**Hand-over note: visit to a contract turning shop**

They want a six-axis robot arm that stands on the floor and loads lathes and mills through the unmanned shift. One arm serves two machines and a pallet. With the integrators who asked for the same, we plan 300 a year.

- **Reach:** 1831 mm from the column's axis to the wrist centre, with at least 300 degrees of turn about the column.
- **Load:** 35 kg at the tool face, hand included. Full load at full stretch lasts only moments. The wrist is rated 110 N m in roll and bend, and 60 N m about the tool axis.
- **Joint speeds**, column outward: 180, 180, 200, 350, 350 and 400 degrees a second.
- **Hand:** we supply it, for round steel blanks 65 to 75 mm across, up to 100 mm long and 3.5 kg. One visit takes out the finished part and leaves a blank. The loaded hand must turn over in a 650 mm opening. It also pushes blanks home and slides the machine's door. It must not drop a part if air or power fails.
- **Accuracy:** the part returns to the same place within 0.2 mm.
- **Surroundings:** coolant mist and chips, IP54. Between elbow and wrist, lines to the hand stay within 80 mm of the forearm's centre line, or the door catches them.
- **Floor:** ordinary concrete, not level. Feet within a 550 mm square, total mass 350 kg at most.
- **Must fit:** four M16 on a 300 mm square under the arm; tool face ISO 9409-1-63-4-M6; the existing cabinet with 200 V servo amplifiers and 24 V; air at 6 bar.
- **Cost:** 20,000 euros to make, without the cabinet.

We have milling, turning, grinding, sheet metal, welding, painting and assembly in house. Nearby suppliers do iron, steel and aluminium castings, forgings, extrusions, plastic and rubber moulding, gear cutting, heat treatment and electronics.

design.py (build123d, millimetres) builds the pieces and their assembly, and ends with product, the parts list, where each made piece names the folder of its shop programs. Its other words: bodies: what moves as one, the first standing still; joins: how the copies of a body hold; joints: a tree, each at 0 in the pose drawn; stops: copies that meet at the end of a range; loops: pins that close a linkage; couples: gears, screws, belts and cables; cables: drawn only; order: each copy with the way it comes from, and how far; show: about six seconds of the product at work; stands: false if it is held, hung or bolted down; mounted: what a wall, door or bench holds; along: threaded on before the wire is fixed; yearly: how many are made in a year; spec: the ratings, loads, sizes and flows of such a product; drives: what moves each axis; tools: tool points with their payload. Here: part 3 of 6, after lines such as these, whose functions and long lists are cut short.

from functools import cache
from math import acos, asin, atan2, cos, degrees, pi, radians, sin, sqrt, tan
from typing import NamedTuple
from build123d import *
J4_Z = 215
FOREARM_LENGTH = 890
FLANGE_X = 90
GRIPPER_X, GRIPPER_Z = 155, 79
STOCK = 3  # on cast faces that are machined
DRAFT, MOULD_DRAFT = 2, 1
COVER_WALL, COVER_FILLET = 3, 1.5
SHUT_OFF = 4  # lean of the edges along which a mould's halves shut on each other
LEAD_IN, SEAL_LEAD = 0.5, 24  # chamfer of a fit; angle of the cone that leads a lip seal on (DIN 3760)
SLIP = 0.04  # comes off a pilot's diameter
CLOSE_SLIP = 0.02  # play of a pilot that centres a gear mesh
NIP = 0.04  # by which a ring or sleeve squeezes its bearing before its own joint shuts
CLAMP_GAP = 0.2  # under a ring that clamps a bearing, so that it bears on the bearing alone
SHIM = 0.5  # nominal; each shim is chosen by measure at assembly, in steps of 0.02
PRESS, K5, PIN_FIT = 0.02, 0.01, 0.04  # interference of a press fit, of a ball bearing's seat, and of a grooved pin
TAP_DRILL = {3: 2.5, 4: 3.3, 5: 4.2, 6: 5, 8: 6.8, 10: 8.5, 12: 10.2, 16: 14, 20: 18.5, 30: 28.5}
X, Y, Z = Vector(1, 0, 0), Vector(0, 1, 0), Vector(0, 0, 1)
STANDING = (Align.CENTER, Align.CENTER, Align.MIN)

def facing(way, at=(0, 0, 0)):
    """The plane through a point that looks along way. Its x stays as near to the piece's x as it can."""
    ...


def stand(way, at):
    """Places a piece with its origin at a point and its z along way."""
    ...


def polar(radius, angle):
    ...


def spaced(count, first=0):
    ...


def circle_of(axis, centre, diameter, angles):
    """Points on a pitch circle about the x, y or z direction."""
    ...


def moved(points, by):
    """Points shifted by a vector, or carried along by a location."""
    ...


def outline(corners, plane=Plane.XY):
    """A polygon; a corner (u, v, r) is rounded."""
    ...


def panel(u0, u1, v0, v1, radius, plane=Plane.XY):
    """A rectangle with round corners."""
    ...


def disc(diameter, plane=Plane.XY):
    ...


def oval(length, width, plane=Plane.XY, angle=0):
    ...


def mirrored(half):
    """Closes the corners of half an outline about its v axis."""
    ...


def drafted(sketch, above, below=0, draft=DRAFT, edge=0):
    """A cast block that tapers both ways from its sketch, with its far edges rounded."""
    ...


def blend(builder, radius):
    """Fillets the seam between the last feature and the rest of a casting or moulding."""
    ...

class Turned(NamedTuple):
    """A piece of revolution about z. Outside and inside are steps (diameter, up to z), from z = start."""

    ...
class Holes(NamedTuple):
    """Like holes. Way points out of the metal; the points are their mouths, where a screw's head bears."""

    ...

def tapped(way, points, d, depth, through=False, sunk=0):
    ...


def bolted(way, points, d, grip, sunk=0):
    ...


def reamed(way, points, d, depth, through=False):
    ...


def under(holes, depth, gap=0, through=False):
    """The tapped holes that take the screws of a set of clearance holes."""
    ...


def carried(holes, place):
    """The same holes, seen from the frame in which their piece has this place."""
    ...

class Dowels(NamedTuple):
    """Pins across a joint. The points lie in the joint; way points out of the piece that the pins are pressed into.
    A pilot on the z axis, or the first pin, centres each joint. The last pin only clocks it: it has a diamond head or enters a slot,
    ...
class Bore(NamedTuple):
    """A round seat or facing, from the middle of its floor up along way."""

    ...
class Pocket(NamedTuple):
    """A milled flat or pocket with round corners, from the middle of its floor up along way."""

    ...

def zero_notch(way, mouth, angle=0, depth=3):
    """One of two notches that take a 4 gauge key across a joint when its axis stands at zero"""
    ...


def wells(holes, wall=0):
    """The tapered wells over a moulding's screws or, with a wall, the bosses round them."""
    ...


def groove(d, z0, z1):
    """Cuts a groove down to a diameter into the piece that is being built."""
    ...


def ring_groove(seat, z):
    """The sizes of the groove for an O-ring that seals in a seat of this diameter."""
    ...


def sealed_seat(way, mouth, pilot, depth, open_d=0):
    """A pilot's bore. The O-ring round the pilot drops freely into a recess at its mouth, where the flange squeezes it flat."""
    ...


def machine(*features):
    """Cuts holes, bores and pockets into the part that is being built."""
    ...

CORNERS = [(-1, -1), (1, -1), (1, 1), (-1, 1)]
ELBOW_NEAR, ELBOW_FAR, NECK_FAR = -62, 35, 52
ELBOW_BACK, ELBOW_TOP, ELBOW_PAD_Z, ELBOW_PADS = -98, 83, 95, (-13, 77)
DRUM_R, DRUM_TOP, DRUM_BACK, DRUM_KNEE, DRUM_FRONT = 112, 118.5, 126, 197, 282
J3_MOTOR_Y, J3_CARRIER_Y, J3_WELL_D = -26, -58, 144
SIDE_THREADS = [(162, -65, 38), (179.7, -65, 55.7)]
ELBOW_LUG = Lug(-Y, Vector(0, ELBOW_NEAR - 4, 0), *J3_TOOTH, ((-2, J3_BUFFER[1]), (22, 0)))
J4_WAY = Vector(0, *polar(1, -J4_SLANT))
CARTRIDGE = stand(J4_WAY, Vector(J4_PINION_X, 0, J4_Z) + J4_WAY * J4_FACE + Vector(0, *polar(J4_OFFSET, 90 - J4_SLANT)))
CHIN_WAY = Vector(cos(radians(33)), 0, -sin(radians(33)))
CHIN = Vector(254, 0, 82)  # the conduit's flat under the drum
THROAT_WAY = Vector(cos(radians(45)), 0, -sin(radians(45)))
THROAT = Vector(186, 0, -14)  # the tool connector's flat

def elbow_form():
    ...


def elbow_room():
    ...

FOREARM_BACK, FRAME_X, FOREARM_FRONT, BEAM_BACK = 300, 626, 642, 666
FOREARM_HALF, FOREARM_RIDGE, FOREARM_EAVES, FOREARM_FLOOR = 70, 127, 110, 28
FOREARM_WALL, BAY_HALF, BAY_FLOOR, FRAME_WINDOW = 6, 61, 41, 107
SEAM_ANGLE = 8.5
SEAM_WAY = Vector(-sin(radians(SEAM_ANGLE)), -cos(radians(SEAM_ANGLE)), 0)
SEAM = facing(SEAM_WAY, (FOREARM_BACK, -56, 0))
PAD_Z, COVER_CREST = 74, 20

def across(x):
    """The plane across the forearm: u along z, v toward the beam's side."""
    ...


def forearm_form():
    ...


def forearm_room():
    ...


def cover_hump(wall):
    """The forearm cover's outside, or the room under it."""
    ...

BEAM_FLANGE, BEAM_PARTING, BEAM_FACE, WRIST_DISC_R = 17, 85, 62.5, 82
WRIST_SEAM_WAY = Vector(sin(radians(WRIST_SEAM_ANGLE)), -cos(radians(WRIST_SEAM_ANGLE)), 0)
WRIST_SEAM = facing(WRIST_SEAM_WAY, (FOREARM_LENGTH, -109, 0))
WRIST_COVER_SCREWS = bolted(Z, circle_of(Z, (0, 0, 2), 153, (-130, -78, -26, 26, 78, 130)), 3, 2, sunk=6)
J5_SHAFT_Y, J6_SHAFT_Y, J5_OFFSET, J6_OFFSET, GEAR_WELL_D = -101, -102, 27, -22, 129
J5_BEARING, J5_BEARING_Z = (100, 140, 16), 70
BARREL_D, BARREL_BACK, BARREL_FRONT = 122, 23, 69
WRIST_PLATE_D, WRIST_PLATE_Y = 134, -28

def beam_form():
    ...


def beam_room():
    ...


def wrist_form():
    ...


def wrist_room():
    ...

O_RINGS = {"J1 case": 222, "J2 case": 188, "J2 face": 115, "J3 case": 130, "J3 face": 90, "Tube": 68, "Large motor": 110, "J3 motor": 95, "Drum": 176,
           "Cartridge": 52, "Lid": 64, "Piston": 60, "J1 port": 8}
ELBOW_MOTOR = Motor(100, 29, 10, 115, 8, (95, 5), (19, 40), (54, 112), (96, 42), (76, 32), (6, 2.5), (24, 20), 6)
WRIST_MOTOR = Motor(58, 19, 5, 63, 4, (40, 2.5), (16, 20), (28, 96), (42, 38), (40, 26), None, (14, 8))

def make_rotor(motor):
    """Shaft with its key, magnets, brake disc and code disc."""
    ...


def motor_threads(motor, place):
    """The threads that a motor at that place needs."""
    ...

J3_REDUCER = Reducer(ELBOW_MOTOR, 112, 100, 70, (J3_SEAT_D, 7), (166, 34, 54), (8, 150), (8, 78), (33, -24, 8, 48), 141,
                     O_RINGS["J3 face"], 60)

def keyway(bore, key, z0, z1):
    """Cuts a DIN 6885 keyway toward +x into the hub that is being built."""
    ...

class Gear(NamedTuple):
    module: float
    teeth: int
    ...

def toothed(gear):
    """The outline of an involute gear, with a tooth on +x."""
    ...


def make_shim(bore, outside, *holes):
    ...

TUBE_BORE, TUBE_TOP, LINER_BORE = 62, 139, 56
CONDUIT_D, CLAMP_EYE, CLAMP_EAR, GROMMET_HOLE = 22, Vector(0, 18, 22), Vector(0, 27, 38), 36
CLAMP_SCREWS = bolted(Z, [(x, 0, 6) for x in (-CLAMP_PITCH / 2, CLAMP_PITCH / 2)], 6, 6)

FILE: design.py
# ================================================================ the drive that J4, J5 and J6 share
# Its frame lies on the pinion's axis at the mouth of the bearing bore, with z toward the motor.
# Each hypoid pinion runs on its own 20 shank in two 32004 X tapered roller bearings (C 29.7 kN, C0 27 kN), back to back. A nut draws
# their cones onto a steel spacer that is ground for the preload. The shim behind the collar sets the pattern of contact on the teeth,
# and a shim under each ring gear sets the backlash.
#        lead angle   mesh efficiency   thrust, rated / peak   load centres   overhang   shank at peak
#   J4   6.6 deg      0.73              2.7 / 7.2 kN           35 apart       23         180 MPa
#   J5   6.1 deg      0.72              3.4 / 9.3 kN           61 apart       33         245 MPa
#   J6   13.4 deg     0.85              1.9 / 4.8 kN           61 apart       57         200 MPa, and 300 in its neck
MOTOR_PINION, SPUR_WHEEL, SPUR_Z = Gear(0.8, 17, 11), Gear(0.8, 48, 10), 4
SPUR_CENTRES = SPUR_WHEEL.module * (MOTOR_PINION.teeth + SPUR_WHEEL.teeth) / 2
GEAR_CASE_T, GEAR_POCKET = BEAM_BACK - FOREARM_FRONT, 16
BEARING_32004, CUP_SETBACK, CUP_FRONT, CUP_BACK = (20, 42, 15), 3, 38, 35  # the last two: bores of what bears on a cup's faces
BEARING_6002, TAIL_BEARING_Z = (15, 32, 9), -11
MESH_SHIM, PINION_COLLAR, PINION_NUT = (20, 28, 0.5), (26, 3), (20, 32, 6)

WHEEL_BORE, WHEEL_KEYWAY, SMALL_KEY, LARGE_KEY = 12, (4, 1.6), (4, 8, 2.5), (5, 12, 3)
WRIST_SHAFT_D, PINION_TAIL, PINION_PIN = 18, 16, (4, 16)
SPUR_WHEEL_BLANK = Turned(0, [(SPUR_WHEEL.tip, SPUR_WHEEL.width)], [(WHEEL_BORE, SPUR_WHEEL.width)])


class Drive(NamedTuple):
    place: Location
    angle: float  # at which the motor lies
    span: float  # to the back of the front cone
    stack: float  # over both cones
    head: tuple  # the pinion's neck and teeth: diameters, and their distances from the front cone

    def motor(self):
        return self.place * Pos(*polar(SPUR_CENTRES, self.angle), GEAR_CASE_T) * Rot(Z=180)

    def shaft(self):
        return self.place * Rot(Z=self.angle)

    def rotor(self):
        return self.shaft() * Pos(SPUR_CENTRES, 0, GEAR_CASE_T)

    def bearings(self):
        return [self.place * Pos(0, 0, -self.span), self.place * stand(-Z, (0, 0, self.stack - self.span))]

    def between(self):
        """The place of the spacers."""
        return self.place * Pos(0, 0, BEARING_32004[2] - self.span)

    def spacer(self, bore, outside):
        length = self.stack - 2 * BEARING_32004[2]
        return Turned(0, [(outside, length)], [(bore, length)], 0.3)

    def thread(self):
        """The thread for the nut; the pinion's tail begins at its end."""
        return PINION_NUT[0], 1, self.stack - self.span - 2, self.stack - self.span + PINION_NUT[2] + 1

    def case_cuts(self):
        """What the gear case needs for this motor and its spur pair."""
        threads, face = motor_threads(WRIST_MOTOR, self.motor()), self.motor().position
        return [Bore(threads.way, face - threads.way * 3, WRIST_MOTOR.pilot[0], 3, fit=True),
                Bore(-threads.way, face - threads.way * 2, 22, GEAR_CASE_T - 2),
                Bore(-threads.way, self.place.position + threads.way * GEAR_POCKET, SPUR_WHEEL.tip + 1.5, GEAR_POCKET),
                threads._replace(depth=GEAR_CASE_T - GEAR_POCKET + 2)]

    def beam_cuts(self):
        """The seat of cups and clamp sleeve, room for the sleeve's rim and for the front cone, and the pinion's passage."""
        at, depth = self.place.position, self.span - CUP_SETBACK
        return [Bore(-X, at + X * 4, CLAMP_RIM + 0.5, 4, CUP_BACK), Bore(-X, at + X * depth, BEARING_32004[1], depth - 4, fit=True),
                Holes(-X, [at + X * depth], CUP_FRONT, 7.5, "flat", False), Holes(-X, [at + X * (depth + 7.5)], 25, 26)]


CARTRIDGE_T, WRIST_SPAN, WRIST_STACK, CLAMP_RIM = 8, 147, 70, 45
J4_DRIVE = Drive(Pos(0, 0, CARTRIDGE_T), 127, 47, 44, ((21.4, 8), (19.4, 29)))  # in the cartridge's frame
J5_DRIVE = Drive(stand(-X, (BEAM_BACK, J5_SHAFT_Y, J5_OFFSET)), -7, WRIST_SPAN, WRIST_STACK, ((18, 21), (16, 34)))
# The J6 shaft lies higher, and its neck is waisted, so that it passes 2.6 over the pitch cone of the J5 ring
J6_DRIVE = Drive(stand(-X, (BEAM_BACK, J6_SHAFT_Y, J6_OFFSET)), 18, WRIST_SPAN, WRIST_STACK, ((15.5, 17), (14, 38), (14, 42), (16, 45), (14, 61)))
CONE_SPACER = (BEARING_32004[0] + 0.1, 26)
J4_SPACER, WRIST_SPACER = J4_DRIVE.spacer(*CONE_SPACER), J5_DRIVE.spacer(*CONE_SPACER)
CUP_SPACER = J5_DRIVE.spacer(CUP_BACK, BEARING_32004[1] - 0.2)
# In the beam the gear case presses a shim and this sleeve on the cups. Each bore's shim is chosen to stand 0.08 proud of the beam's face,
# whatever the cups' widths, and so clamps them with 13 kN. The shaft's tail bearing floats in the sleeve, so that heat leaves the preload alone.
CUP_SHIM, CUP_SHIM_Z = (SPUR_WHEEL.tip + 1, CLAMP_RIM), NIP - SHIM
CLAMP_SLEEVE = Turned(WRIST_STACK - WRIST_SPAN - CUP_SETBACK - NIP, [(BEARING_32004[1] - SLIP, -3), (CLAMP_RIM, CUP_SHIM_Z)],
                      [(CUP_FRONT, TAIL_BEARING_Z - 3), (BEARING_6002[1], CUP_SHIM_Z)], 0.3)
SHAFT_SOCKET_Z = J5_DRIVE.thread()[3]
WRIST_SHAFT = Turned(SHAFT_SOCKET_Z, [(WRIST_SHAFT_D, TAIL_BEARING_Z), (BEARING_6002[0] + K5, SPUR_Z), (WHEEL_BORE + PRESS, SPUR_Z + SPUR_WHEEL.width)],
                     [(WHEEL_BORE, SHAFT_SOCKET_Z + PINION_TAIL + 2), (0, SPUR_Z + SPUR_WHEEL.width)])
TAIL_PIN_HOLE = reamed(X, [(WRIST_SHAFT_D / 2, 0, SHAFT_SOCKET_Z + PINION_TAIL / 2)], PINION_PIN[0], WRIST_SHAFT_D, through=True)


def key_seat(d, z, key, way=X):
    return Pocket(way, way * (d / 2 - key[2]) + Z * z, key[0], key[1], key[2] + 0.5, key[0] / 2)


WHEEL_KEY_SEAT = key_seat(WHEEL_BORE, SPUR_Z + SPUR_WHEEL.width / 2, SMALL_KEY)


@cache
def make_wrist_shaft():
    """It brings only the torque, 12 N m at most, from the spur wheel to the pinion's tail."""
    with BuildPart() as shaft:
        revolve(WRIST_SHAFT.section(), Axis.Z)
        machine(WHEEL_KEY_SEAT, TAIL_PIN_HOLE)
    return shaft.part


def make_j4_cone_spacer():
    with BuildPart() as spacer:
        revolve(J4_SPACER.section(), Axis.Z)
    return spacer.part


@cache
def make_wrist_cone_spacer():
    with BuildPart() as spacer:
        revolve(WRIST_SPACER.section(), Axis.Z)
    return spacer.part


@cache
def make_cup_spacer():
    with BuildPart() as spacer:
        revolve(CUP_SPACER.section(), Axis.Z)
    return spacer.part


@cache
def make_clamp_sleeve():
    with BuildPart() as sleeve:
        revolve(CLAMP_SLEEVE.section(), Axis.Z)
    return sleeve.part


@cache
def make_cup_shim():
    return make_shim(*CUP_SHIM)


@cache
def make_wrist_rotor():
    """The pinion is too small for a bore: the motor comes with it cut on its shaft."""
    end = Pos(0, 0, -WRIST_MOTOR.shaft[1])
    with BuildPart() as rotor:
        add(make_rotor(WRIST_MOTOR))
        extrude(end * (disc(MOTOR_PINION.tip + 2) - toothed(MOTOR_PINION)), MOTOR_PINION.width, mode=Mode.SUBTRACT)
    return rotor.part


@cache
def make_spur_wheel():
    with BuildPart() as wheel:
        revolve(SPUR_WHEEL_BLANK.section(), Axis.Z)
        extrude(disc(SPUR_WHEEL.tip + 2) - toothed(SPUR_WHEEL), SPUR_WHEEL.width, mode=Mode.SUBTRACT)
        keyway(WHEEL_BORE, WHEEL_KEYWAY, 0, SPUR_WHEEL.width)
    return wheel.part


def make_hypoid_pinion(drive, tail, cut):
    """The pinion shaft of a matched hypoid set, in its drive's frame."""
    (d, _, start, end), collar = drive.thread(), -drive.span - MESH_SHIM[2]
    shank = Turned(collar - PINION_COLLAR[1], [(PINION_COLLAR[0], collar), (d + K5, start), (d, end), (WHEEL_BORE + PRESS, end + tail)])
    head = [(diameter / 2, -drive.span - ahead) for diameter, ahead in drive.head]
    with BuildPart() as pinion:
        revolve(shank.section(), Axis.Z)
        revolve(outline([(0, shank.start), (PINION_COLLAR[0] / 2 - 1.5, shank.start), *head, (0, head[-1][1])], Plane.XZ), Axis.Z)
        with Locations((0, 0, collar + 1.2)):  # a rounded relief at the collar
            Torus(d / 2 + 0.8, 1, mode=Mode.SUBTRACT)
        machine(cut)
    return pinion.part


def make_crown_gear(section, *holes, keys=(), spline=None):
    """A hypoid ring or bevel gear of a matched set."""
    bottom, top = min(corner[1] for corner in section), max(corner[1] for corner in section)
    with BuildPart() as gear:
        revolve(outline(section, Plane.XZ), Axis.Z)
        machine(*holes)
        for seat in keys:
            with Locations(Plane(Z * bottom, seat.way, Z)):
                Box(seat.at.dot(seat.way) + seat.length + 0.2, seat.length, top - bottom, align=(Align.MIN, *STANDING[1:]), mode=Mode.SUBTRACT)
        if spline:
            extrude(toothed(spline), top, Z, mode=Mode.SUBTRACT)
    return gear.part


# ================================================================ elbow, J3 and J4
J3_MOTOR = stand(Y, (0, J3_MOTOR_Y, 0))
J3_CARRIER = stand(-Y, (0, J3_CARRIER_Y, 0))
# A steel ring spreads the bolts' 27 kN on the casting, to 130 MPa. Friction then holds 1900 N m, and a diamond pin keys the joint.
J3_WALL, PRESSURE_RING = 14, (58, 94.5, 4)
J3_CARRIER_BOLTS = carried(J3_REDUCER.carrier_holes(J3_WALL + PRESSURE_RING[2]), J3_CARRIER)
J3_DOWEL = J3_REDUCER.carrier_dowel()
# With J3 at zero and the motor's cover off, a gauge pin goes through the housing into the reducer's case
J3_ZERO = reamed(Y, [(-61, J3_CARRIER_Y - J3_REDUCER.case[1], 0)], 6, 8)
J3_OUTLET = tapped(-Z, [(27, -36, -90.5)], 8, 11)
J3_COVER_END = 132
J3_COVER_SCREWS = bolted(Y, [(x, ELBOW_FAR + 4, z) for x, z in ((-70, 52), (72, 56), (60, -62))], 5, 4, sunk=J3_COVER_END - ELBOW_FAR)
J3_COVER_HOLE = Holes(-X, [(ELBOW_BACK, 76, -4)], 8, 6)

# J4's pieces stand along z, which is the elbow's x.
J4_LINE = stand(X, (0, 0, J4_Z))
ALONG_X = stand(X, (0, 0, 0))
J4_BEARING, J4_BEARING_X = (80, 165, 22), 214
J4_SHOULDER = J4_BEARING_X + J4_BEARING[2]
J4_FRONT_SEAL, J4_REAR_SEAL = (110, 130, 12), (70, 85, 8)
J4_BEARING_SCREWS = bolted(-Z, circle_of(Z, (0, 0, J4_BEARING_X + 6), 148, spaced(10)), 5, J4_BEARING[2] - 6, sunk=6)
# The guide tube is pressed into the spindle's thick part and stands free under the bearing's seat, so that it doesn't swell that seat.
J4_RING_X, GUIDE_TUBE_X, GUIDE_TUBE_SEAT, GUIDE_TUBE_END, J4_PASSAGE = 206, 122, 244, 264, 64
J4_SEAT_D = J4_BEARING[1] + CLOSE_SLIP
J4_RING_SCREWS = bolted(-Z, circle_of(Z, (0, 0, J4_RING_X), 97, spaced(10)), 5, J4_SHOULDER - J4_RING_X)
J4_RING_SHIM, J4_RING_BACK = (J4_BEARING[0] + 0.4, 114), J4_BEARING_X - SHIM
J4_RING = [(40, J4_RING_X), (56, J4_RING_X), (58, 196), (76, 196.5), (76, 212), (59, 212), (59, J4_RING_BACK), (40, J4_RING_BACK)]
SPINDLE = Turned(208, [(J4_BEARING[0] - CLOSE_SLIP, J4_SHOULDER), (J4_FRONT_SEAL[0], DRUM_FRONT + 2), (149, FOREARM_BACK),
                       (90 - SLIP, FOREARM_BACK + 3)],
                 [(J4_REAR_SEAL[0] + 2, GUIDE_TUBE_SEAT), (J4_REAR_SEAL[0], GUIDE_TUBE_END), (J4_PASSAGE, FOREARM_BACK + 3)],
                 cones=((J4_SHOULDER, 2.5),))
SPINDLE_SCREWS = bolted(-Z, circle_of(Z, (0, 0, FOREARM_BACK - 9.5), 124, [s * a for a in (20, 60, 100, 135) for s in (-1, 1)]), 6, 9.5, sunk=6.5)
SPINDLE_DOWEL = Dowels(Z, [(58, 0, FOREARM_BACK)], 6, 16, 8)
J4_ZERO_R, J4_ZERO_ANGLE = 76, 230
SPINDLE_CUTS = [SPINDLE_SCREWS, under(J4_RING_SCREWS, 12), SPINDLE_DOWEL.tight(),
                zero_notch(-Z, (*polar(J4_ZERO_R, J4_ZERO_ANGLE), DRUM_FRONT + 2), -J4_ZERO_ANGLE, 12)]
GUIDE_TUBE = Turned(GUIDE_TUBE_X, [(J4_REAR_SEAL[0] + 4 * PRESS, GUIDE_TUBE_END)], [(J4_PASSAGE, GUIDE_TUBE_END)], cones=((GUIDE_TUBE_X, 2),))
DRUM_MOUTH, DRUM_COVER_X, DRUM_RING_X, J4_REAR_SEAL_X = 180, 120, 128.5, 123
DRUM_COVER_BORE, DRUM_COVER_HUB = 72, 104
DRUM_GROOVE = ring_groove(DRUM_MOUTH, DRUM_RING_X)
DRUM_COVER = Turned(DRUM_COVER_X, [(242, DRUM_BACK), (DRUM_MOUTH - 2 * SLIP, 131)], [(DRUM_COVER_BORE, J4_REAR_SEAL_X), (J4_REAR_SEAL[1], 131)])
DRUM_COVER_SCREWS = bolted(-Z, circle_of(Z, (0, 0, DRUM_COVER_X), 204, spaced(8, 22.5)), 5, DRUM_BACK - DRUM_COVER_X)
DRUM_COVER_DISH = Bore(-Z, (0, 0, DRUM_COVER_X + 2), 176, 2, spigot=DRUM_COVER_HUB)
J4_GREASE = tapped(-Z, circle_of(Z, DRUM_COVER_DISH.at, 156, (90, 270)), 6, 9, through=True)
# A fixed acetal guard with a bell mouth reaches into the turning guide tube, so that no lead can touch the tube's rim
CABLE_GUARD = Turned(-5, [(DRUM_COVER_HUB, 0), (DRUM_COVER_BORE - 0.2, 1), (J4_PASSAGE - 2, 25)], [(LINER_BORE, 25)], 0.3, bells=((-5, 10), (25, 2)))
CABLE_GUARD_SCREWS = bolted(-Z, circle_of(Z, Z * CABLE_GUARD.start, 95, spaced(3, 90)), 3, -CABLE_GUARD.start)
DRUM_CLIP = stand(-X, (DRUM_COVER_DISH.at[2], 28, 140)) * Rot(Z=-145)
DRUM_COVER_THREADS = [J4_GREASE, carried(under(CABLE_GUARD_SCREWS, 7), Pos(0, 0, DRUM_COVER_X)),
                      carried(tapped(-X, [DRUM_CLIP.position], 6, 9, through=True), J4_LINE.inverse())]

CARTRIDGE_FLANGE, CARTRIDGE_D, CARTRIDGE_NOSE = (-46, 34, -29.5, 51, 8), O_RINGS["Cartridge"], 38
CARTRIDGE_SCREWS = bolted(Z, [(x, y, CARTRIDGE_T + GEAR_CASE_T) for x, y in ((-38, -18), (27, -21), (24, 43))], 5, CARTRIDGE_T + GEAR_CASE_T)
CARTRIDGE_DOWELS = Dowels(Z, [(-39, 19, CARTRIDGE_T), (-15, 44, CARTRIDGE_T)], 4, 10, 5)
J4_CASE = (-54.6, CARTRIDGE_FLANGE[1], -27, *CARTRIDGE_FLANGE[3:])
J4_CUPS = [(place * Pos(0, 0, BEARING_32004[2])).position for place in J4_DRIVE.bearings()]
J4_COVER_SCREWS = bolted(-X, [(J4_CASE[0] - 4, y, 24) for y in (8, 31)], 5, 4)
CARTRIDGE_CUTS = [
    Bore(-Z, J4_CUPS[0], BEARING_32004[1], J4_CUPS[0].Z + CARTRIDGE_NOSE, fit=True),
    Bore(Z, J4_CUPS[1], BEARING_32004[1], CARTRIDGE_T - J4_CUPS[1].Z, fit=True),
    Holes(Z, [J4_CUPS[1]], CUP_BACK, J4_CUPS[1].Z - J4_CUPS[0].Z + 1, "flat"),
    bolted(Z, moved(CARTRIDGE_SCREWS.points, Z * -GEAR_CASE_T), 5, CARTRIDGE_T),
    CARTRIDGE_DOWELS.tight(through=CARTRIDGE_T),
    Bore(-Z, (0, 0, 0), 146, CARTRIDGE_NOSE, fit=True, spigot=CARTRIDGE_D - SLIP),
]
J4_CASE_CUTS = [
    *J4_DRIVE.case_cuts(),
    CARTRIDGE_SCREWS._replace(depth=GEAR_CASE_T),
    *CARTRIDGE_DOWELS.slotted(),
    under(J4_COVER_SCREWS, 11),
]

BOX_PLATE_T = 6
BOX_PLATE_SCREWS = bolted(Z, [(x, y, ELBOW_PAD_Z + BOX_PLATE_T) for x in ELBOW_PADS for y in (-30, 12)], 6, BOX_PLATE_T)
TAB_T = 4
HARNESS_ENTRY = Vector(24, 6, -88)
CHIN_PLACE = stand(CHIN_WAY, CHIN) * Rot(Z=-90)
ELBOW_CUTS = [
    Pocket(Y, (-4, ELBOW_FAR, 0), 216, 230, STOCK, 26),
    Bore(Y, J3_MOTOR.position, J3_WELL_D - 2, STOCK + 3),
    *sealed_seat(Y, J3_MOTOR.position, ELBOW_MOTOR.pilot[0], J3_MOTOR_Y - J3_CARRIER_Y - J3_WALL),
    motor_threads(ELBOW_MOTOR, J3_MOTOR),
    Bore(Y, J3_CARRIER.position - Y, 40, J3_WALL + 1),
    carried(J3_REDUCER.carrier_holes(J3_WALL), J3_CARRIER),
    under(J3_COVER_SCREWS, 12),
    Holes(Y, [(160, NECK_FAR, 34)], 25, 12),
    Bore(-Y, J3_CARRIER.position, J3_REDUCER.pilot, J3_CARRIER_Y - ELBOW_NEAR, fit=True),
    carried(J3_DOWEL.loose(through=J3_WALL), J3_CARRIER),
    reamed(-Y, [(J3_ZERO.points[0][0], ELBOW_NEAR, 0)], J3_ZERO.d, J3_MOTOR_Y - ELBOW_NEAR, through=True),
    tapped(-Y, SIDE_THREADS, 8, 10),
    tapped(-X, [(ELBOW_BACK, -10, 0)], 8, 12),
    tapped(-Y, [(x, -50, 88) for x in ELBOW_PADS], 6, 8),
    Bore(-X, (DRUM_BACK, 0, J4_Z + 7), 240, STOCK + 1, 170),
    Bore(-X, (DRUM_BACK + 20, 0, J4_Z), DRUM_MOUTH, 20, 174, fit=True),
    Bore(-X, (J4_BEARING_X - 2, 0, J4_Z), J4_BEARING[1] + 3, 12, 158),
    Bore(-X, (J4_SHOULDER, 0, J4_Z), J4_SEAT_D, J4_BEARING[2] + 2, 114, fit=True),
    Bore(-X, (J4_SHOULDER + 2, 0, J4_Z), 128, 2, 114),
    carried(under(DRUM_COVER_SCREWS, 11), J4_LINE),
    Bore(X, (DRUM_FRONT, 0, J4_Z), 176, STOCK, 110),
    zero_notch(X, Vector(DRUM_FRONT, *polar(J4_ZERO_R, J4_ZERO_ANGLE)) + Z * J4_Z, J4_ZERO_ANGLE),
    Bore(X, (DRUM_FRONT - J4_FRONT_SEAL[2], 0, J4_Z), *J4_FRONT_SEAL[1:], 114, fit=True),
    *[Pocket(Z, (x, -12, ELBOW_PAD_Z), 36, 100, STOCK + 2) for x in ELBOW_PADS],
    under(BOX_PLATE_SCREWS, 13),
    Pocket(J4_WAY, (CARTRIDGE * Pos(-6.5, 11.5)).position, 107, 106, STOCK, 26),
    *sealed_seat(J4_WAY, CARTRIDGE.position, CARTRIDGE_D, CARTRIDGE_NOSE + 4),
    carried(under(CARTRIDGE_SCREWS, 14), CARTRIDGE),
]
ELBOW_JIG_HOLES = [Holes(-Z, [HARNESS_ENTRY - Z * 4], GROMMET_HOLE, 34), carried(under(CLAMP_SCREWS, 12), CHIN_PLACE),
                   tapped(THROAT_WAY, [THROAT], 20, 26, through=True),
                   carried(under(J4_BEARING_SCREWS, 11), J4_LINE), ELBOW_LUG.seat(0), J3_OUTLET, Holes(-Z, J3_OUTLET.points, TAP_DRILL[8], 55)]


def make_elbow_housing():
    with BuildPart() as housing:
        add(elbow_form())
        add(elbow_room(), mode=Mode.SUBTRACT)
        machine(*ELBOW_CUTS, *ELBOW_JIG_HOLES)
    return housing.part


def make_pressure_ring():
    bore, outside, thickness = PRESSURE_RING
    with BuildPart() as ring:
        extrude(disc(outside) - disc(bore), -thickness)
        machine(J3_REDUCER.carrier_holes(thickness))
    return ring.part


def j3_shell(wall):
    rear, front, top, under = ELBOW_BACK + wall, 94 - wall, 78 - wall, wall - 86
    corners = [(rear, top, 30 - wall), (rear, under, 72 - wall), (front, under, 40 - wall), (front, top, 22 - wall)]
    return drafted(outline(corners, Plane.XZ.offset(-ELBOW_FAR)), 0, J3_COVER_END - ELBOW_FAR - wall, edge=12 - wall)


def j3_cover_notches():
    """The cable way and the vent."""
    mouth = Plane.XZ.offset(-ELBOW_FAR)
    return [drafted(panel(*sides, 8, mouth), 0, depth, draft=SHUT_OFF, edge=5)
            for *sides, depth in ((41, 73, 65, 90, 32), (ELBOW_BACK - 12, ELBOW_BACK + 20, -34, 36, 22))]


def j3_cover_moulding():
    roof = Plane.XZ.offset(-J3_COVER_END)
    with BuildPart() as cover:
        add(j3_shell(0))
        with BuildPart(mode=Mode.SUBTRACT) as room:
            add(j3_shell(COVER_WALL))
            for boss in wells(J3_COVER_SCREWS, 2.5):
                add(boss, mode=Mode.SUBTRACT)
                blend(room, COVER_FILLET)
        extrude(disc(ELBOW_MOTOR.encoder[0] + 4, roof) + panel(0, 74, -24, 14, 8, roof), COVER_WALL,
                mode=Mode.SUBTRACT)  # for the encoder and its plug
        add(j3_cover_notches(), mode=Mode.SUBTRACT)
        add(wells(J3_COVER_SCREWS), mode=Mode.SUBTRACT)
        machine(J3_COVER_SCREWS._replace(sunk=0))
    return cover.part


def make_j3_motor_cover():
    with BuildPart() as cover:
        add(j3_cover_moulding())
        machine(J3_COVER_HOLE)
    return cover.part


def make_spindle():
    with BuildPart() as spindle:
        revolve(SPINDLE.section(), Axis.Z)
        machine(*SPINDLE_CUTS)
    return spindle.part


def make_guide_tube():
    with BuildPart() as tube:
        revolve(GUIDE_TUBE.section(), Axis.Z)
    return tube.part


def drum_cover_outline():
    """Round, with an ear that covers the drum's crest."""
    with BuildSketch(Plane.XY.offset(DRUM_COVER_X)) as sketch:
        Circle(DRUM_R - 2)
        add(outline(mirrored([(48, 90), (30, DRUM_TOP - 1.5, 6)])))
        fillet(sketch.vertices().filter_by(lambda v: 90 < v.Y < DRUM_R - 2), 12)
    return sketch.sketch


def make_drum_cover():
    with BuildPart() as cover:
        revolve(DRUM_COVER.section(), Axis.Z)
        extrude(drum_cover_outline(), 20, mode=Mode.INTERSECT)
        groove(*DRUM_GROOVE)
        machine(DRUM_COVER_DISH, DRUM_COVER_SCREWS, *DRUM_COVER_THREADS)
    return cover.part


def make_cable_guard():
    with BuildPart() as guard:
        revolve(CABLE_GUARD.section(), Axis.Z)
        machine(CABLE_GUARD_SCREWS)
    return guard.part


def make_j4_ring_shim():
    return make_shim(*J4_RING_SHIM, J4_RING_SCREWS)


def make_j4_cartridge():
    with BuildPart() as cartridge:
        extrude(panel(*CARTRIDGE_FLANGE, Plane.XY.offset(-CARTRIDGE_NOSE)), CARTRIDGE_NOSE + CARTRIDGE_T)
        machine(*CARTRIDGE_CUTS)
    return cartridge.part


def make_j4_gear_case():
    with BuildPart() as case:
        extrude(panel(*J4_CASE, Plane.XY.offset(CARTRIDGE_T)), GEAR_CASE_T)
        machine(*J4_CASE_CUTS)
    return case.part


J4_COVER_ROWS = [(2, -58, 56, -34, 60), (120, -56.8, 48, -30, 58.8),
                 (199, -56, 26, -18, 58)]  # along the cartridge; rear, front, upper and lower side


def j4_shell(wall):
    with BuildPart() as shell:
        loft([panel(rear + wall, front - wall, upper + wall, lower - wall, 14 - wall, Plane.XY.offset(z - wall))
              for z, rear, front, upper, lower in J4_COVER_ROWS], ruled=True)
        fillet(shell.faces().sort_by(Axis.Z)[-1].edges(), COVER_FILLET + COVER_WALL - wall)
    return shell.part


def j4_cable_way():
    return oval(50, 26, facing(Y, (-25, 50, 80)), 90)


def make_j4_motor_cover():
    with BuildPart() as cover:
        add(j4_shell(0))
        for seat in J4_COVER_SCREWS.seats():
            extrude(disc(12, Plane(seat)), -2)
        add(j4_shell(COVER_WALL), mode=Mode.SUBTRACT)
        extrude(j4_cable_way(), 12, mode=Mode.SUBTRACT)
        machine(J4_COVER_SCREWS)
    return cover.part


TAB_FOOT, TAB_WIDTH, TAB_HEEL, TAB_WEB, TAB_LIP, TAB_ANGLE = (84, 20), 44, -20, 50, 50, 66


def make_cable_tab():
    """A bent tongue under the elbow to which the tool cable is tied."""
    t, heel = TAB_T, TAB_HEEL
    way, side = Vector(sin(radians(TAB_ANGLE)), cos(radians(TAB_ANGLE))), Vector(cos(radians(TAB_ANGLE)), -sin(radians(TAB_ANGLE)))
    tip = Vector(heel, TAB_WEB) + way * TAB_LIP
    with BuildPart() as tab:
        extrude(outline([(0, 0), (heel, 0, 2 * t), (heel, TAB_WEB, 2 * t), (tip.X, tip.Y), (tip.X + side.X * t, tip.Y + side.Y * t),
                         (heel + t, TAB_WEB - t * tan(radians(TAB_ANGLE / 2)), t), (heel + t, t, t), (0, t)], Plane.YZ), TAB_WIDTH / 2, both=True)
        with BuildSketch():
            RectangleRounded(*TAB_FOOT, 3)
        extrude(amount=t)
        machine(CLAMP_SCREWS)
    return tab.part


TOOL_PLUG = Pos(0, 0, 22) * Rot(Y=69)


def make_tool_connector():
    """An angled connector for the arm's eight inputs and outputs."""
    with BuildPart() as hood:
        revolve(outline([(0, -16), (8, -16), (13, 30), (13, 44), (15, 44), (15, 62), (8, 70), (0, 70)], Plane.XZ), Axis.Z)
    with BuildPart() as connector:
        revolve(Turned(-10, [(20, 0), (28, 6), (16, 22)]).section(), Axis.Z)
        with Locations(TOOL_PLUG):
            add(hood.part)
    return connector.part


# ================================================================ forearm
SEAM_LENGTH, COVER_GAP = (FRAME_X - FOREARM_BACK) / cos(radians(SEAM_ANGLE)), 0.5
COVER_SCREWS = bolted(SEAM_WAY, [SEAM.from_local_coords((x, side * 65.5, 3)) for x in (9, 115, 228, 318) for side in (-1, 1)], 4, 3)
COVER_GATE = SEAM.from_local_coords((24, 0))  # on a post inside the nose, so that its vestige hangs free over the motor bay
BEAM_BOLT_Y = -36
# The bolts lie so wide apart that a straight driver passes the J5 hub; the wrist housing goes on after them.
BEAM_BOLTS = bolted(X, [(BEAM_BACK + BEAM_FLANGE, BEAM_BOLT_Y, z) for z in (-60, -45, 45, 60)], 8, BEAM_FLANGE + GEAR_CASE_T)
BRIDGE_SCREWS = bolted(-X, [(FRAME_X, -111.5, z) for z in (-52, 52)], 5, BEAM_BACK - FRAME_X)
GEAR_CASE_SCREWS = bolted(-X, [(BEAM_BACK - 15, y, z) for y, z in ((-84, -61), (-79, 0), (-84, 61))], 6, 15, sunk=GEAR_CASE_T - 15)
BEAM_DOWELS = [Vector(BEAM_BACK, BEAM_BOLT_Y, z) for z in (-28, 28)]
FOREARM_PLUGS = [tapped(Z * side, [(512, -63, side * PAD_Z)], 12, 14, through=True) for side in (-1, 1)]
BETWEEN_SHAFTS = (J5_OFFSET + J6_OFFSET) / 2
GEAR_CASE_GREASE = tapped(-Y, [(657, -FOREARM_RIDGE, BETWEEN_SHAFTS)], 6, 10, through=True)
GEAR_CASE_OUTLET = tapped(-Z, [(654, -93, -PAD_Z)], 6, 8)
GEAR_CASE_JIG_HOLES = [GEAR_CASE_OUTLET, Holes(-Z, GEAR_CASE_OUTLET.points, TAP_DRILL[6], 37)]
# Two clips hang under the motor bay's floor, beside the sleeve: one ends J4's twist, the other holds the leads on their way back
FOREARM_CLIP, RETURN_CLIP = stand(Y, (572, -31.7, -40)), stand(Y, (490, -32.7, 40)) * Rot(Z=180)
FOREARM_CUTS = [
    Bore(-X, (FOREARM_BACK, 0, 0), 196, STOCK, 60),
    Bore(-X, (FOREARM_BACK + 4, 0, 0), 90, 4, 68, fit=True),
    carried(under(SPINDLE_SCREWS, 12), ALONG_X),
    *SPINDLE_DOWEL.slotted(ALONG_X),
    Pocket(X, (FOREARM_FRONT, -78, 0), 130, 176, STOCK, 26),
    Pocket(X, (FRAME_X - 2 * STOCK - 1, 11 - FRAME_WINDOW, 0), 22, 2 * BAY_HALF, FOREARM_FRONT - FRAME_X + 2 * STOCK + 1, 8),  # the motors' way in
    under(BEAM_BOLTS, 16),
    bolted(X, moved(BRIDGE_SCREWS.points, X * (FOREARM_FRONT - FRAME_X)), 5, FOREARM_FRONT - FRAME_X),
    reamed(X, moved(BEAM_DOWELS, X * -GEAR_CASE_T), 6, 9),
    Pocket(-Y, SEAM.from_local_coords((SEAM_LENGTH, 0)) - X * 12, 24, 180, 24),
    Pocket(SEAM_WAY, SEAM.from_local_coords((SEAM_LENGTH - 180, 0)), 360, 204, STOCK + 1, 26),
    under(COVER_SCREWS, 10),
]
FOREARM_JIG_HOLES = [*FOREARM_PLUGS,
                     tapped(-Y, [(clip.position.X, -BAY_FLOOR, clip.position.Z) for clip in (FOREARM_CLIP, RETURN_CLIP)], 6, 10, through=True),
                     *[tapped(Z * side, [(x, y, side * PAD_Z) for x, y in ((330, -31), (514, -7), (633, -77))], 6, 6) for side in (-1, 1)]]
GEAR_CASE_CUTS = [
    Pocket(X, (BEAM_BACK - GEAR_POCKET, J5_SHAFT_Y - 4, BETWEEN_SHAFTS), 24, 50, GEAR_POCKET, 9),  # the grease's way to both wheels
    bolted(X, moved(BEAM_BOLTS.points, X * -BEAM_FLANGE), 8, GEAR_CASE_T),
    bolted(X, moved(BRIDGE_SCREWS.points, X * BRIDGE_SCREWS.depth), 5, GEAR_CASE_T),
    reamed(X, BEAM_DOWELS, 6, GEAR_CASE_T, through=True),
    *J5_DRIVE.case_cuts(),
    *J6_DRIVE.case_cuts(),
    GEAR_CASE_SCREWS,
    GEAR_CASE_GREASE,
]


def make_forearm():
    with BuildPart() as forearm:
        add(forearm_form())
        add(forearm_room(), mode=Mode.SUBTRACT)
        machine(*FOREARM_CUTS, *FOREARM_JIG_HOLES)
    return forearm.part


def cover_notches(wall):
    """The notches over the cover's screws or, with a wall, the bulges behind them."""
    seats = [facing(SEAM_WAY, at + Z * (6 if at.Z > 0 else -6)).offset(-2 * wall) for at in COVER_SCREWS.points]
    return [drafted(oval(20.5 + 2 * wall, 8.5 + 2 * wall, seat, 90), 76, draft=-MOULD_DRAFT) for seat in seats]


def make_forearm_cover():
    with BuildPart() as cover:
        add(cover_hump(0))
        with BuildPart(mode=Mode.SUBTRACT) as room:
            add(cover_hump(COVER_WALL))
            add(drafted(disc(3.5, facing(SEAM_WAY, COVER_GATE)), 40, draft=-MOULD_DRAFT), mode=Mode.SUBTRACT)
            blend(room, 1)
            add(cover_notches(2), mode=Mode.SUBTRACT)
        split(bisect_by=SEAM, keep=Keep.TOP)
        split(bisect_by=Plane.YZ.offset(FRAME_X - COVER_GAP), keep=Keep.BOTTOM)
        add(cover_notches(0), mode=Mode.SUBTRACT)
        machine(COVER_SCREWS)
    return cover.part


def gear_case_outline():
    pad = [(FOREARM_HALF, 45, 8), (PAD_Z, 52, 4), (PAD_Z, 95, 4), (FOREARM_HALF, 101, 8)]
    return outline(mirrored([(FOREARM_HALF, FOREARM_FLOOR, 10), *pad, (FOREARM_HALF, FOREARM_EAVES, 11), (42, FOREARM_RIDGE, 30)]),
                   across(FOREARM_FRONT))


def make_wrist_gear_case():
    with BuildPart() as case:
        extrude(gear_case_outline(), GEAR_CASE_T)
        machine(*GEAR_CASE_CUTS, *GEAR_CASE_JIG_HOLES)
    return case.part


# ================================================================ J5 and J6
# J5's pieces stand along z, which points from the wrist centre toward the beam.
TO_BEAM = stand(-Y, (0, 0, 0))
J5_LINE = Pos(FOREARM_LENGTH, 0, 0) * TO_BEAM
# The RB10016 (C 31.7 kN, C0 48.6 kN) sees 8 kN at the rated wrist moments and 21 kN at their peaks, tooth forces included.
J5_BEARING_TOP, J5_SEAL = J5_BEARING_Z + J5_BEARING[2], (105, 120, 7)
WEAR_SLEEVE = (J5_SEAL[0] - 0.1, J5_SEAL[0] + 0.6, 8)
J5_CLAMP_RING = Turned(BEAM_FACE, [(162, J5_BEARING_Z)], [(J5_SEAL[1], J5_BEARING_Z - 1), (GEAR_WELL_D, J5_BEARING_Z)], 0.3)
J5_CLAMP_SCREWS = bolted(-Z, circle_of(Z, (0, 0, BEAM_FACE + 4), 150, spaced(12, 15)), 4, J5_BEARING_Z - BEAM_FACE - 4, sunk=4)

J5_CLAMP_CUTS = [J5_CLAMP_SCREWS, zero_notch(-Z, (-WRIST_PLATE_D / 2 - 4, 0, BEAM_FACE))]
# Ring gear, hub shim, hub and the housing's spigot meet face to face in the bearing's bore. A diamond pin clocks them, and seventeen screws
# clamp them with 102 kN, so that friction holds 540 N m. The ring shim, between the gear's lip and the bearing, is chosen first, for the
# backlash. The hub shim is then chosen 0.02 to 0.04 thinner than the gap that is left, so that the lip clamps an inner ring of any width.
J5_SPIGOT_TOP, J5_HUB_TOP, J5_HEADS, J5_WEB_TOP, J5_CIRCLE = 78, 81, 89, 91, 88
J5_RING_Z, J5_LIP = J5_HUB_TOP + SHIM, J5_BEARING_TOP + SHIM - NIP / 2
J5_RING_SHIM, J5_HUB_SHIM = (J5_BEARING[0] + 1.8, 112), (80.4, J5_BEARING[0] - 0.5)
J5_CLOCK = 175  # the dowel lies under the J6 pinion, so that a driver reaches every screw
J5_RING_SCREWS = bolted(Z, circle_of(Z, Z * J5_HEADS, J5_CIRCLE, spaced(18, J5_CLOCK)[1:]), 4, J5_HEADS - J5_SPIGOT_TOP, sunk=4)
J5_DOWEL = Dowels(-Z, circle_of(Z, Z * J5_RING_Z, 89.5, [J5_CLOCK]), 5, 20, 8, diamond=True)
J5_HUB_D, BEARING_7206, CROSS_SPACER, GEAR_SHIM = 79, (30, 62, 16), (30, 42, 2.5), (30, 42, 0.5)
CROSS_BEARINGS = (47, 47 + BEARING_7206[2] + CROSS_SPACER[2])  # back to back
J5_HUB = Turned(CROSS_BEARINGS[0], [(J5_HUB_D - SLIP, J5_SPIGOT_TOP), (J5_HUB_SHIM[1], J5_HUB_TOP), (80 - SLIP, J5_RING_Z + 2)],
                [(BEARING_7206[1], CROSS_BEARINGS[0] + BEARING_7206[2]), (54, CROSS_BEARINGS[1]), (BEARING_7206[1], J5_RING_Z + 2)])
J5_HUB_HOLES = [bolted(-Z, moved(J5_RING_SCREWS.points, Z * -J5_RING_SCREWS.depth), J5_RING_SCREWS.d, J5_HUB_TOP - J5_SPIGOT_TOP),
                reamed(-Z, moved(J5_DOWEL.points, Z * (J5_SPIGOT_TOP - J5_RING_Z)), J5_DOWEL.d, J5_HUB_TOP - J5_SPIGOT_TOP, through=True)]
J5_PILOT, GEAR_HUB = (J5_BEARING[0] - CLOSE_SLIP) / 2, (BEARING_7206[0] + K5) / 2
# The web is solid up to the roots of the teeth, and a fillet runs from its pilot into the lip
J5_RING = [(40.5, J5_RING_Z), (J5_PILOT - LEAD_IN, J5_RING_Z), (J5_PILOT, J5_RING_Z + LEAD_IN), (J5_PILOT, J5_LIP, 0.8), (62, J5_LIP), (62, 91.5),
           (50, 92.2), (49, J5_WEB_TOP), (44, J5_WEB_TOP), (42, J5_HEADS), (40, J5_HEADS), (40, J5_RING_Z + LEAD_IN)]
# Each gear of the cross shaft has a splined hub that carries one bearing, and a shim for its backlash. Two nuts clamp gears, shims,
# inner rings and spacer solid; the bevel gear's hub centres the spacer. J6's peak presses the spline's flanks with 21 MPa.
J6_RING = [(0, 66.5), (14.5, 66.5), (GEAR_HUB, 67), (GEAR_HUB, 82), (21, 82), (23, 85), (39, 86), (39, 93.6), (27, 94.5), (25, 91), (0, 91)]
CROSS_BEVEL = [(0, 38), (18.5, 38), (18.5, 36.2), (31.8, 36.2), (37.8, 43), (35, 45.5), (21, 46), (21, 46.5), (GEAR_HUB, 46.5), (GEAR_HUB, 64.5),
               (14.5, 65), (0, 65)]
FLANGE_BEVEL = [(35.8, 32.2), (42.6, 38.2), (39, 42), (39, 54), (31.5, 54), (31, 53.5), (31, 40), (35.4, 40), (35.4, 32.6)]
CROSS_SPLINE, SPLINE_Z, CROSS_NUT, CROSS_NUTS_Z = Gear(1, 21, 50, 0), 39.5, (17, 28, 5), (33, 91)
SPLINE_END = SPLINE_Z + CROSS_SPLINE.width
CROSS_SHAFT = Turned(CROSS_NUTS_Z[0] - 0.5, [(CROSS_NUT[0], SPLINE_Z), (CROSS_SPLINE.tip - SLIP, SPLINE_END), (CROSS_NUT[0], SPLINE_END + 7)])
CROSS_RELIEFS = [(15.4, SPLINE_Z - 2, SPLINE_Z), (15.4, SPLINE_END, SPLINE_END + 2)]
CROSS_THREADS = [(CROSS_NUT[0], 1, CROSS_SHAFT.start, SPLINE_Z - 2), (CROSS_NUT[0], 1, SPLINE_END + 2, SPLINE_END + 7)]

J6_BEARING, J6_BEARING_X, J6_FRONT_SEAL, J6_REAR_SEAL = (70, 100, 13), 54, (80, 95, 7), (55, 63, 5)
# The tool face is that of ISO 9409-1-63-4-M6: an 80 pilot 6 long, and a 6 H7 pin hole and four M6 threads on a 63 circle. Four more threads
# lie between these. The standard's 40 H7 recess is a ring in the 50 passage, pressed in just under the face and then bored to size
FLANGE_PILOT, FLANGE_CIRCLE, FLANGE_RIM = 80, 63, FLANGE_X - 6
FLANGE_ANGLES = [a + step for a in spaced(2, 90) for step in (-45, -15, 15, 45)]
# The steps at both ends of the bevel gear's seat stand 0.5 clear of nut and gear, so the nut clamps the bearing's inner ring through the gear.
GEAR_SEAT = (40.5, J6_BEARING_X + 0.5)
TOOL_FLANGE = Turned(24, [(55, 33), (60, GEAR_SEAT[0]), (62 + PRESS, GEAR_SEAT[1]), (70 + PRESS, 67), (80, 79), (100, FLANGE_RIM),
                          (FLANGE_PILOT - SLIP, FLANGE_X)], [(50, FLANGE_X)], 0.4, ((24, 1.5), (67, 1.5)))
RECESS_RING = Turned(FLANGE_X - 8, [(50 + PRESS, FLANGE_X - CLAMP_GAP)], [(40, FLANGE_X - CLAMP_GAP)])
FLANGE_THREAD, FLANGE_RELIEF = (60, 1, 33, GEAR_SEAT[0] - 2), (58.4, GEAR_SEAT[0] - 2, GEAR_SEAT[0])
# The screws are driven through the carrier's window, and tightened to 15 N m on washers of 300 HV. Friction carries J6's torque, and the
# dowel only clocks the adapter
TOOL_SCREWS = bolted(Z, circle_of(Z, (0, 0, FLANGE_X + 9), FLANGE_CIRCLE, FLANGE_ANGLES), 6, 9, sunk=6)._replace(sunk_d=13)
TOOL_DOWEL, M6_WASHER = Dowels(Z, circle_of(Z, Z * FLANGE_X, FLANGE_CIRCLE, [0]), 6, 16, 8, end_room=0.3), (6.4, 12, 1.6)
FLANGE_KEY_SEATS = [key_seat(62, sum(GEAR_SEAT) / 2, LARGE_KEY, way) for way in (X, Y, -X, -Y)]  # beside the press fit, 71 MPa on three of them at J6's peak
FLANGE_CUTS = [under(TOOL_SCREWS, 11), TOOL_DOWEL.tight(), *FLANGE_KEY_SEATS, zero_notch(Z, (0, 51, FLANGE_RIM), 90, 5.5)]
J6_REAR_SEAL_X, J6_CLAMP_FRONT = 26, 78
J6_CLAMP_RING = Turned(J6_BEARING_X + J6_BEARING[2], [(J6_BEARING[1] - 4 * SLIP, BARREL_FRONT + CLAMP_GAP), (BARREL_D, J6_CLAMP_FRONT)],
                       [(88, 71), (J6_FRONT_SEAL[1], J6_CLAMP_FRONT)])
J6_CLAMP_SCREWS = bolted(Z, circle_of(Z, (0, 0, 74), 111, spaced(8, 22.5)), 4, 5 - CLAMP_GAP, sunk=4)
J6_CLAMP_CUTS = [J6_CLAMP_SCREWS, zero_notch(Z, (0, BARREL_D / 2 - 3, J6_CLAMP_FRONT), 90)]
SLEEVE_GUARD_T, SLEEVE_D = 2, 44
SLEEVE_GUARD_SCREWS = bolted(-Z, circle_of(Z, (0, 0, BARREL_BACK - SLEEVE_GUARD_T), 104, (-80, -40, 0, 40, 80)), 4, SLEEVE_GUARD_T)

WRIST_COVER_ROWS = [(4, 0), (6, 9), (7.4, 24), (8, 44)]  # height, set in from the rim
WRIST_COVER_FLUTE, FLUTE_FLOOR = [(-72, 15, 3), (-20, 26, 90), (76, 58), (8, 86), (-72, 28, 3)], 5.5  # two flutes fan out from the tail
WRIST_GREASE = tapped(Z, [(x, 0, WRIST_COVER_ROWS[-1][0]) for x in (-26, 22)], 6, WRIST_COVER_ROWS[-1][0], through=True)
WRIST_COVER_CUTS = [Bore(-Z, (0, 0, 0), 212, STOCK, 116), WRIST_COVER_SCREWS]
BEAM_CUTS = [
    Bore(Y, (FOREARM_LENGTH, -J5_BEARING_Z - CLAMP_GAP, 0), 2 * WRIST_DISC_R + 4, 11, GEAR_WELL_D),
    Bore(Y, (FOREARM_LENGTH, -J5_BEARING_TOP, 0), J5_BEARING[1], J5_BEARING[2] - CLAMP_GAP, GEAR_WELL_D - 2 * STOCK, fit=True),
    carried(under(J5_CLAMP_SCREWS, 10, gap=CLAMP_GAP), J5_LINE),
    Pocket(Y, (BEAM_BACK + BEAM_FLANGE + 12, -46, 0), 24, 170, 19),
    Bore(-Y, (FOREARM_LENGTH, 1 - J5_BEARING_TOP, 0), GEAR_WELL_D, 38, GEAR_WELL_D - 2 * STOCK),
    Pocket(-X, (BEAM_BACK, -78, 0), 130, 170, STOCK, 26),
    *J5_DRIVE.beam_cuts(),
    *J6_DRIVE.beam_cuts(),
    bolted(-X, moved(BEAM_BOLTS.points, X * -BEAM_FLANGE), 8, BEAM_FLANGE),
    reamed(-X, BEAM_DOWELS, 6, 9),
    under(BRIDGE_SCREWS, 11),
    under(GEAR_CASE_SCREWS, 17),
    Pocket(WRIST_SEAM_WAY, WRIST_SEAM.from_local_coords((-15, 0)), 230, 190, STOCK + 1, 26),
    carried(under(WRIST_COVER_SCREWS, 7), Location(WRIST_SEAM)),
]
WRIST_CUTS = [
    Bore(-Y, (0, -J5_SPIGOT_TOP, 0), 130, STOCK + 1, 70),
    Bore(-Y, (0, 1 - BEAM_FACE, 0), 150, J5_SPIGOT_TOP + 1 - BEAM_FACE, spigot=J5_SEAL[0]),
    Bore(-Y, (0, -J5_BEARING_Z, 0), 142, J5_SPIGOT_TOP - J5_BEARING_Z, fit=True, spigot=2 * J5_PILOT),
    Bore(-Y, (0, -34, 0), J5_HUB_D, J5_SPIGOT_TOP - 34, fit=True),
    Bore(-Y, (0, 0.5 - CROSS_SHAFT.start, 0), CROSS_NUT[1] + 4, 2),
    carried(under(J5_RING_SCREWS, 11), TO_BEAM),
    carried(J5_DOWEL.loose(), TO_BEAM),
    zero_notch(-X, (-WRIST_PLATE_D / 2, 3 - BEAM_FACE, 0)),
    Bore(X, (BARREL_FRONT, 0, 0), 136, STOCK, 80),
    Bore(X, (J6_BEARING_X, 0, 0), J6_BEARING[1], BARREL_FRONT - J6_BEARING_X, 84, fit=True),
    Bore(X, (31, 0, 0), 90, J6_BEARING_X - 31),
    Bore(X, (J6_REAR_SEAL_X, 0, 0), *J6_REAR_SEAL[1:], fit=True),
    Bore(X, (BARREL_BACK - STOCK - 1, 0, 0), 56, 7),
    carried(under(J6_CLAMP_SCREWS, 9, gap=CLAMP_GAP), ALONG_X),
    Pocket(-X, (BARREL_BACK, 23, 0), 100, 150, 3 * STOCK),
    carried(under(SLEEVE_GUARD_SCREWS, 9), ALONG_X),
]


def make_wrist_beam():
    with BuildPart() as beam:
        add(beam_form())
        add(beam_room(), mode=Mode.SUBTRACT)
        machine(*BEAM_CUTS)
    return beam.part


def teardrop(inset, z):
    """The wrist cover's outline: round about J5, drawn out toward the forearm."""
    head, tail, reach = WRIST_DISC_R - 0.5 - inset, 24 - inset / 3, 79 - inset / 3
    angle = degrees(acos((tail - head) / reach))
    with BuildSketch(Plane.XY.offset(z)) as sketch:
        with BuildLine():
            front = CenterArc((0, 0), head, -angle, 2 * angle)
            rear = CenterArc((-reach, 0), tail, angle, 360 - 2 * angle)
            Line(front @ 1, rear @ 0)
            Line(rear @ 1, front @ 0)
        make_face()
    return sketch.sketch


@cache
def wrist_cover_form():
    with BuildPart() as form:
        loft([teardrop(0.25, -STOCK), teardrop(*WRIST_COVER_ROWS[0][::-1])], ruled=True)
        loft([teardrop(inset, z) for z, inset in WRIST_COVER_ROWS])
        add(drafted(disc(122, Plane.XY.offset(-STOCK)), STOCK + 2, draft=10, edge=2), mode=Mode.SUBTRACT)
        floor = Plane.XY.offset(FLUTE_FLOOR)
        flute = drafted(outline(WRIST_COVER_FLUTE, floor), 3, draft=-45)
        add([flute, flute.mirror(Plane.XZ), drafted(panel(-110, -81, -40, 40, 3, floor), 3, draft=-45)], mode=Mode.SUBTRACT)
    return form.part


def make_wrist_cover():
    with BuildPart() as cover:
        add(wrist_cover_form())
        machine(*WRIST_COVER_CUTS, WRIST_GREASE)
    return cover.part


def make_wrist_housing():
    with BuildPart() as housing:
        add(wrist_form())
        add(wrist_room(), mode=Mode.SUBTRACT)
        machine(*WRIST_CUTS)
    return housing.part


def make_j5_clamp_ring():
    with BuildPart() as ring:
        revolve(J5_CLAMP_RING.section(), Axis.Z)
        machine(*J5_CLAMP_CUTS)
    return ring.part


def make_j5_hub():
    with BuildPart() as hub:
        revolve(J5_HUB.section(), Axis.Z)
        machine(*J5_HUB_HOLES)
    return hub.part


def make_j5_ring_shim():
    return make_shim(*J5_RING_SHIM)


def make_j5_hub_shim():
    return make_shim(*J5_HUB_SHIM, J5_RING_SCREWS, J5_DOWEL)


def make_cross_shaft():
    with BuildPart() as shaft:
        revolve(CROSS_SHAFT.section(), Axis.Z)
        for relief in CROSS_RELIEFS:
            groove(*relief)
        extrude(disc(CROSS_SPLINE.tip + 2) - toothed(CROSS_SPLINE), SPLINE_END, mode=Mode.SUBTRACT)
    return shaft.part


def make_tool_flange():
    with BuildPart() as flange:
        revolve(TOOL_FLANGE.section(), Axis.Z)
        groove(*FLANGE_RELIEF)
        machine(*FLANGE_CUTS)
    return flange.part


def make_recess_ring():
    with BuildPart() as ring:
        revolve(RECESS_RING.section(), Axis.Z)
    return ring.part


def make_j6_clamp_ring():
    with BuildPart() as ring:
        revolve(J6_CLAMP_RING.section(), Axis.Z)
        machine(*J6_CLAMP_CUTS)
    return ring.part


def make_sleeve_guard():
    with BuildPart() as guard:
        with BuildSketch(Plane.XY.offset(BARREL_BACK)):
            Circle(BARREL_D / 2 - 1)
            Circle(26, mode=Mode.SUBTRACT)
            with Locations((-60, 0)):
                Rectangle(100, BARREL_D, mode=Mode.SUBTRACT)
        extrude(amount=-SLEEVE_GUARD_T)
        machine(SLEEVE_GUARD_SCREWS)
    return guard.part


# ================================================================ double gripper
ADAPTER_BACK, ADAPTER_FRONT, ADAPTER_D, PUSHER = 86, 105, 100, (-143, 27)
CARRIER, CARRIER_FRONT = (44, 66), 180
CARRIER_SCREWS = bolted(-X, [(ADAPTER_FRONT - 8, sy * 38.5, sz * 18) for sy, sz in CORNERS], 6, 8)
# A gripper's frame lies on its lid, with z toward the fingers and one jaw on +x.
GRIPPERS = [Pos(GRIPPER_X, 0, 0) * Rot(X=turn) * Pos(0, 0, GRIPPER_Z) * Rot(Z=-90) for turn in (0, 180)]
JAW_ANGLES, STROKE = spaced(3), 10
CYLINDER_D, CYLINDER_TOP, ROD_SEAL = 64, 22, (16, 22, 3)
BODY_D, BODY_WAIST, BODY_TOP, GUIDE_REACH, GUIDE_WIDTH = 100, 26, 58, 58, 38
JAW_WIDTH, JAW_RIBS, JAW_RIB, JAW_BACK, JAW_TOP, JAW_PLAY = 16, (33, 40, 47), (22, 3), 30, 61.5, 0.1
# Each of the wedge's pins carries a bronze block, whose flats bear in the jaw's slanted slot with 24 MPa at the full grip
HOOK, HOOK_D, TONGUE, SLIDE_BLOCK = (19, 44), 4, 6, (10, 7, 2)
SLIDE_PLACE = stand(-Y, (HOOK[0], TONGUE / 2, HOOK[1])) * Rot(Z=-45)
JAW_SHELF = (15, 55.5, BODY_TOP - 0.2)  # end, underside, top: it runs under the cap and keeps chips out
FINGER_X, FINGER_Z = 43.5, 92
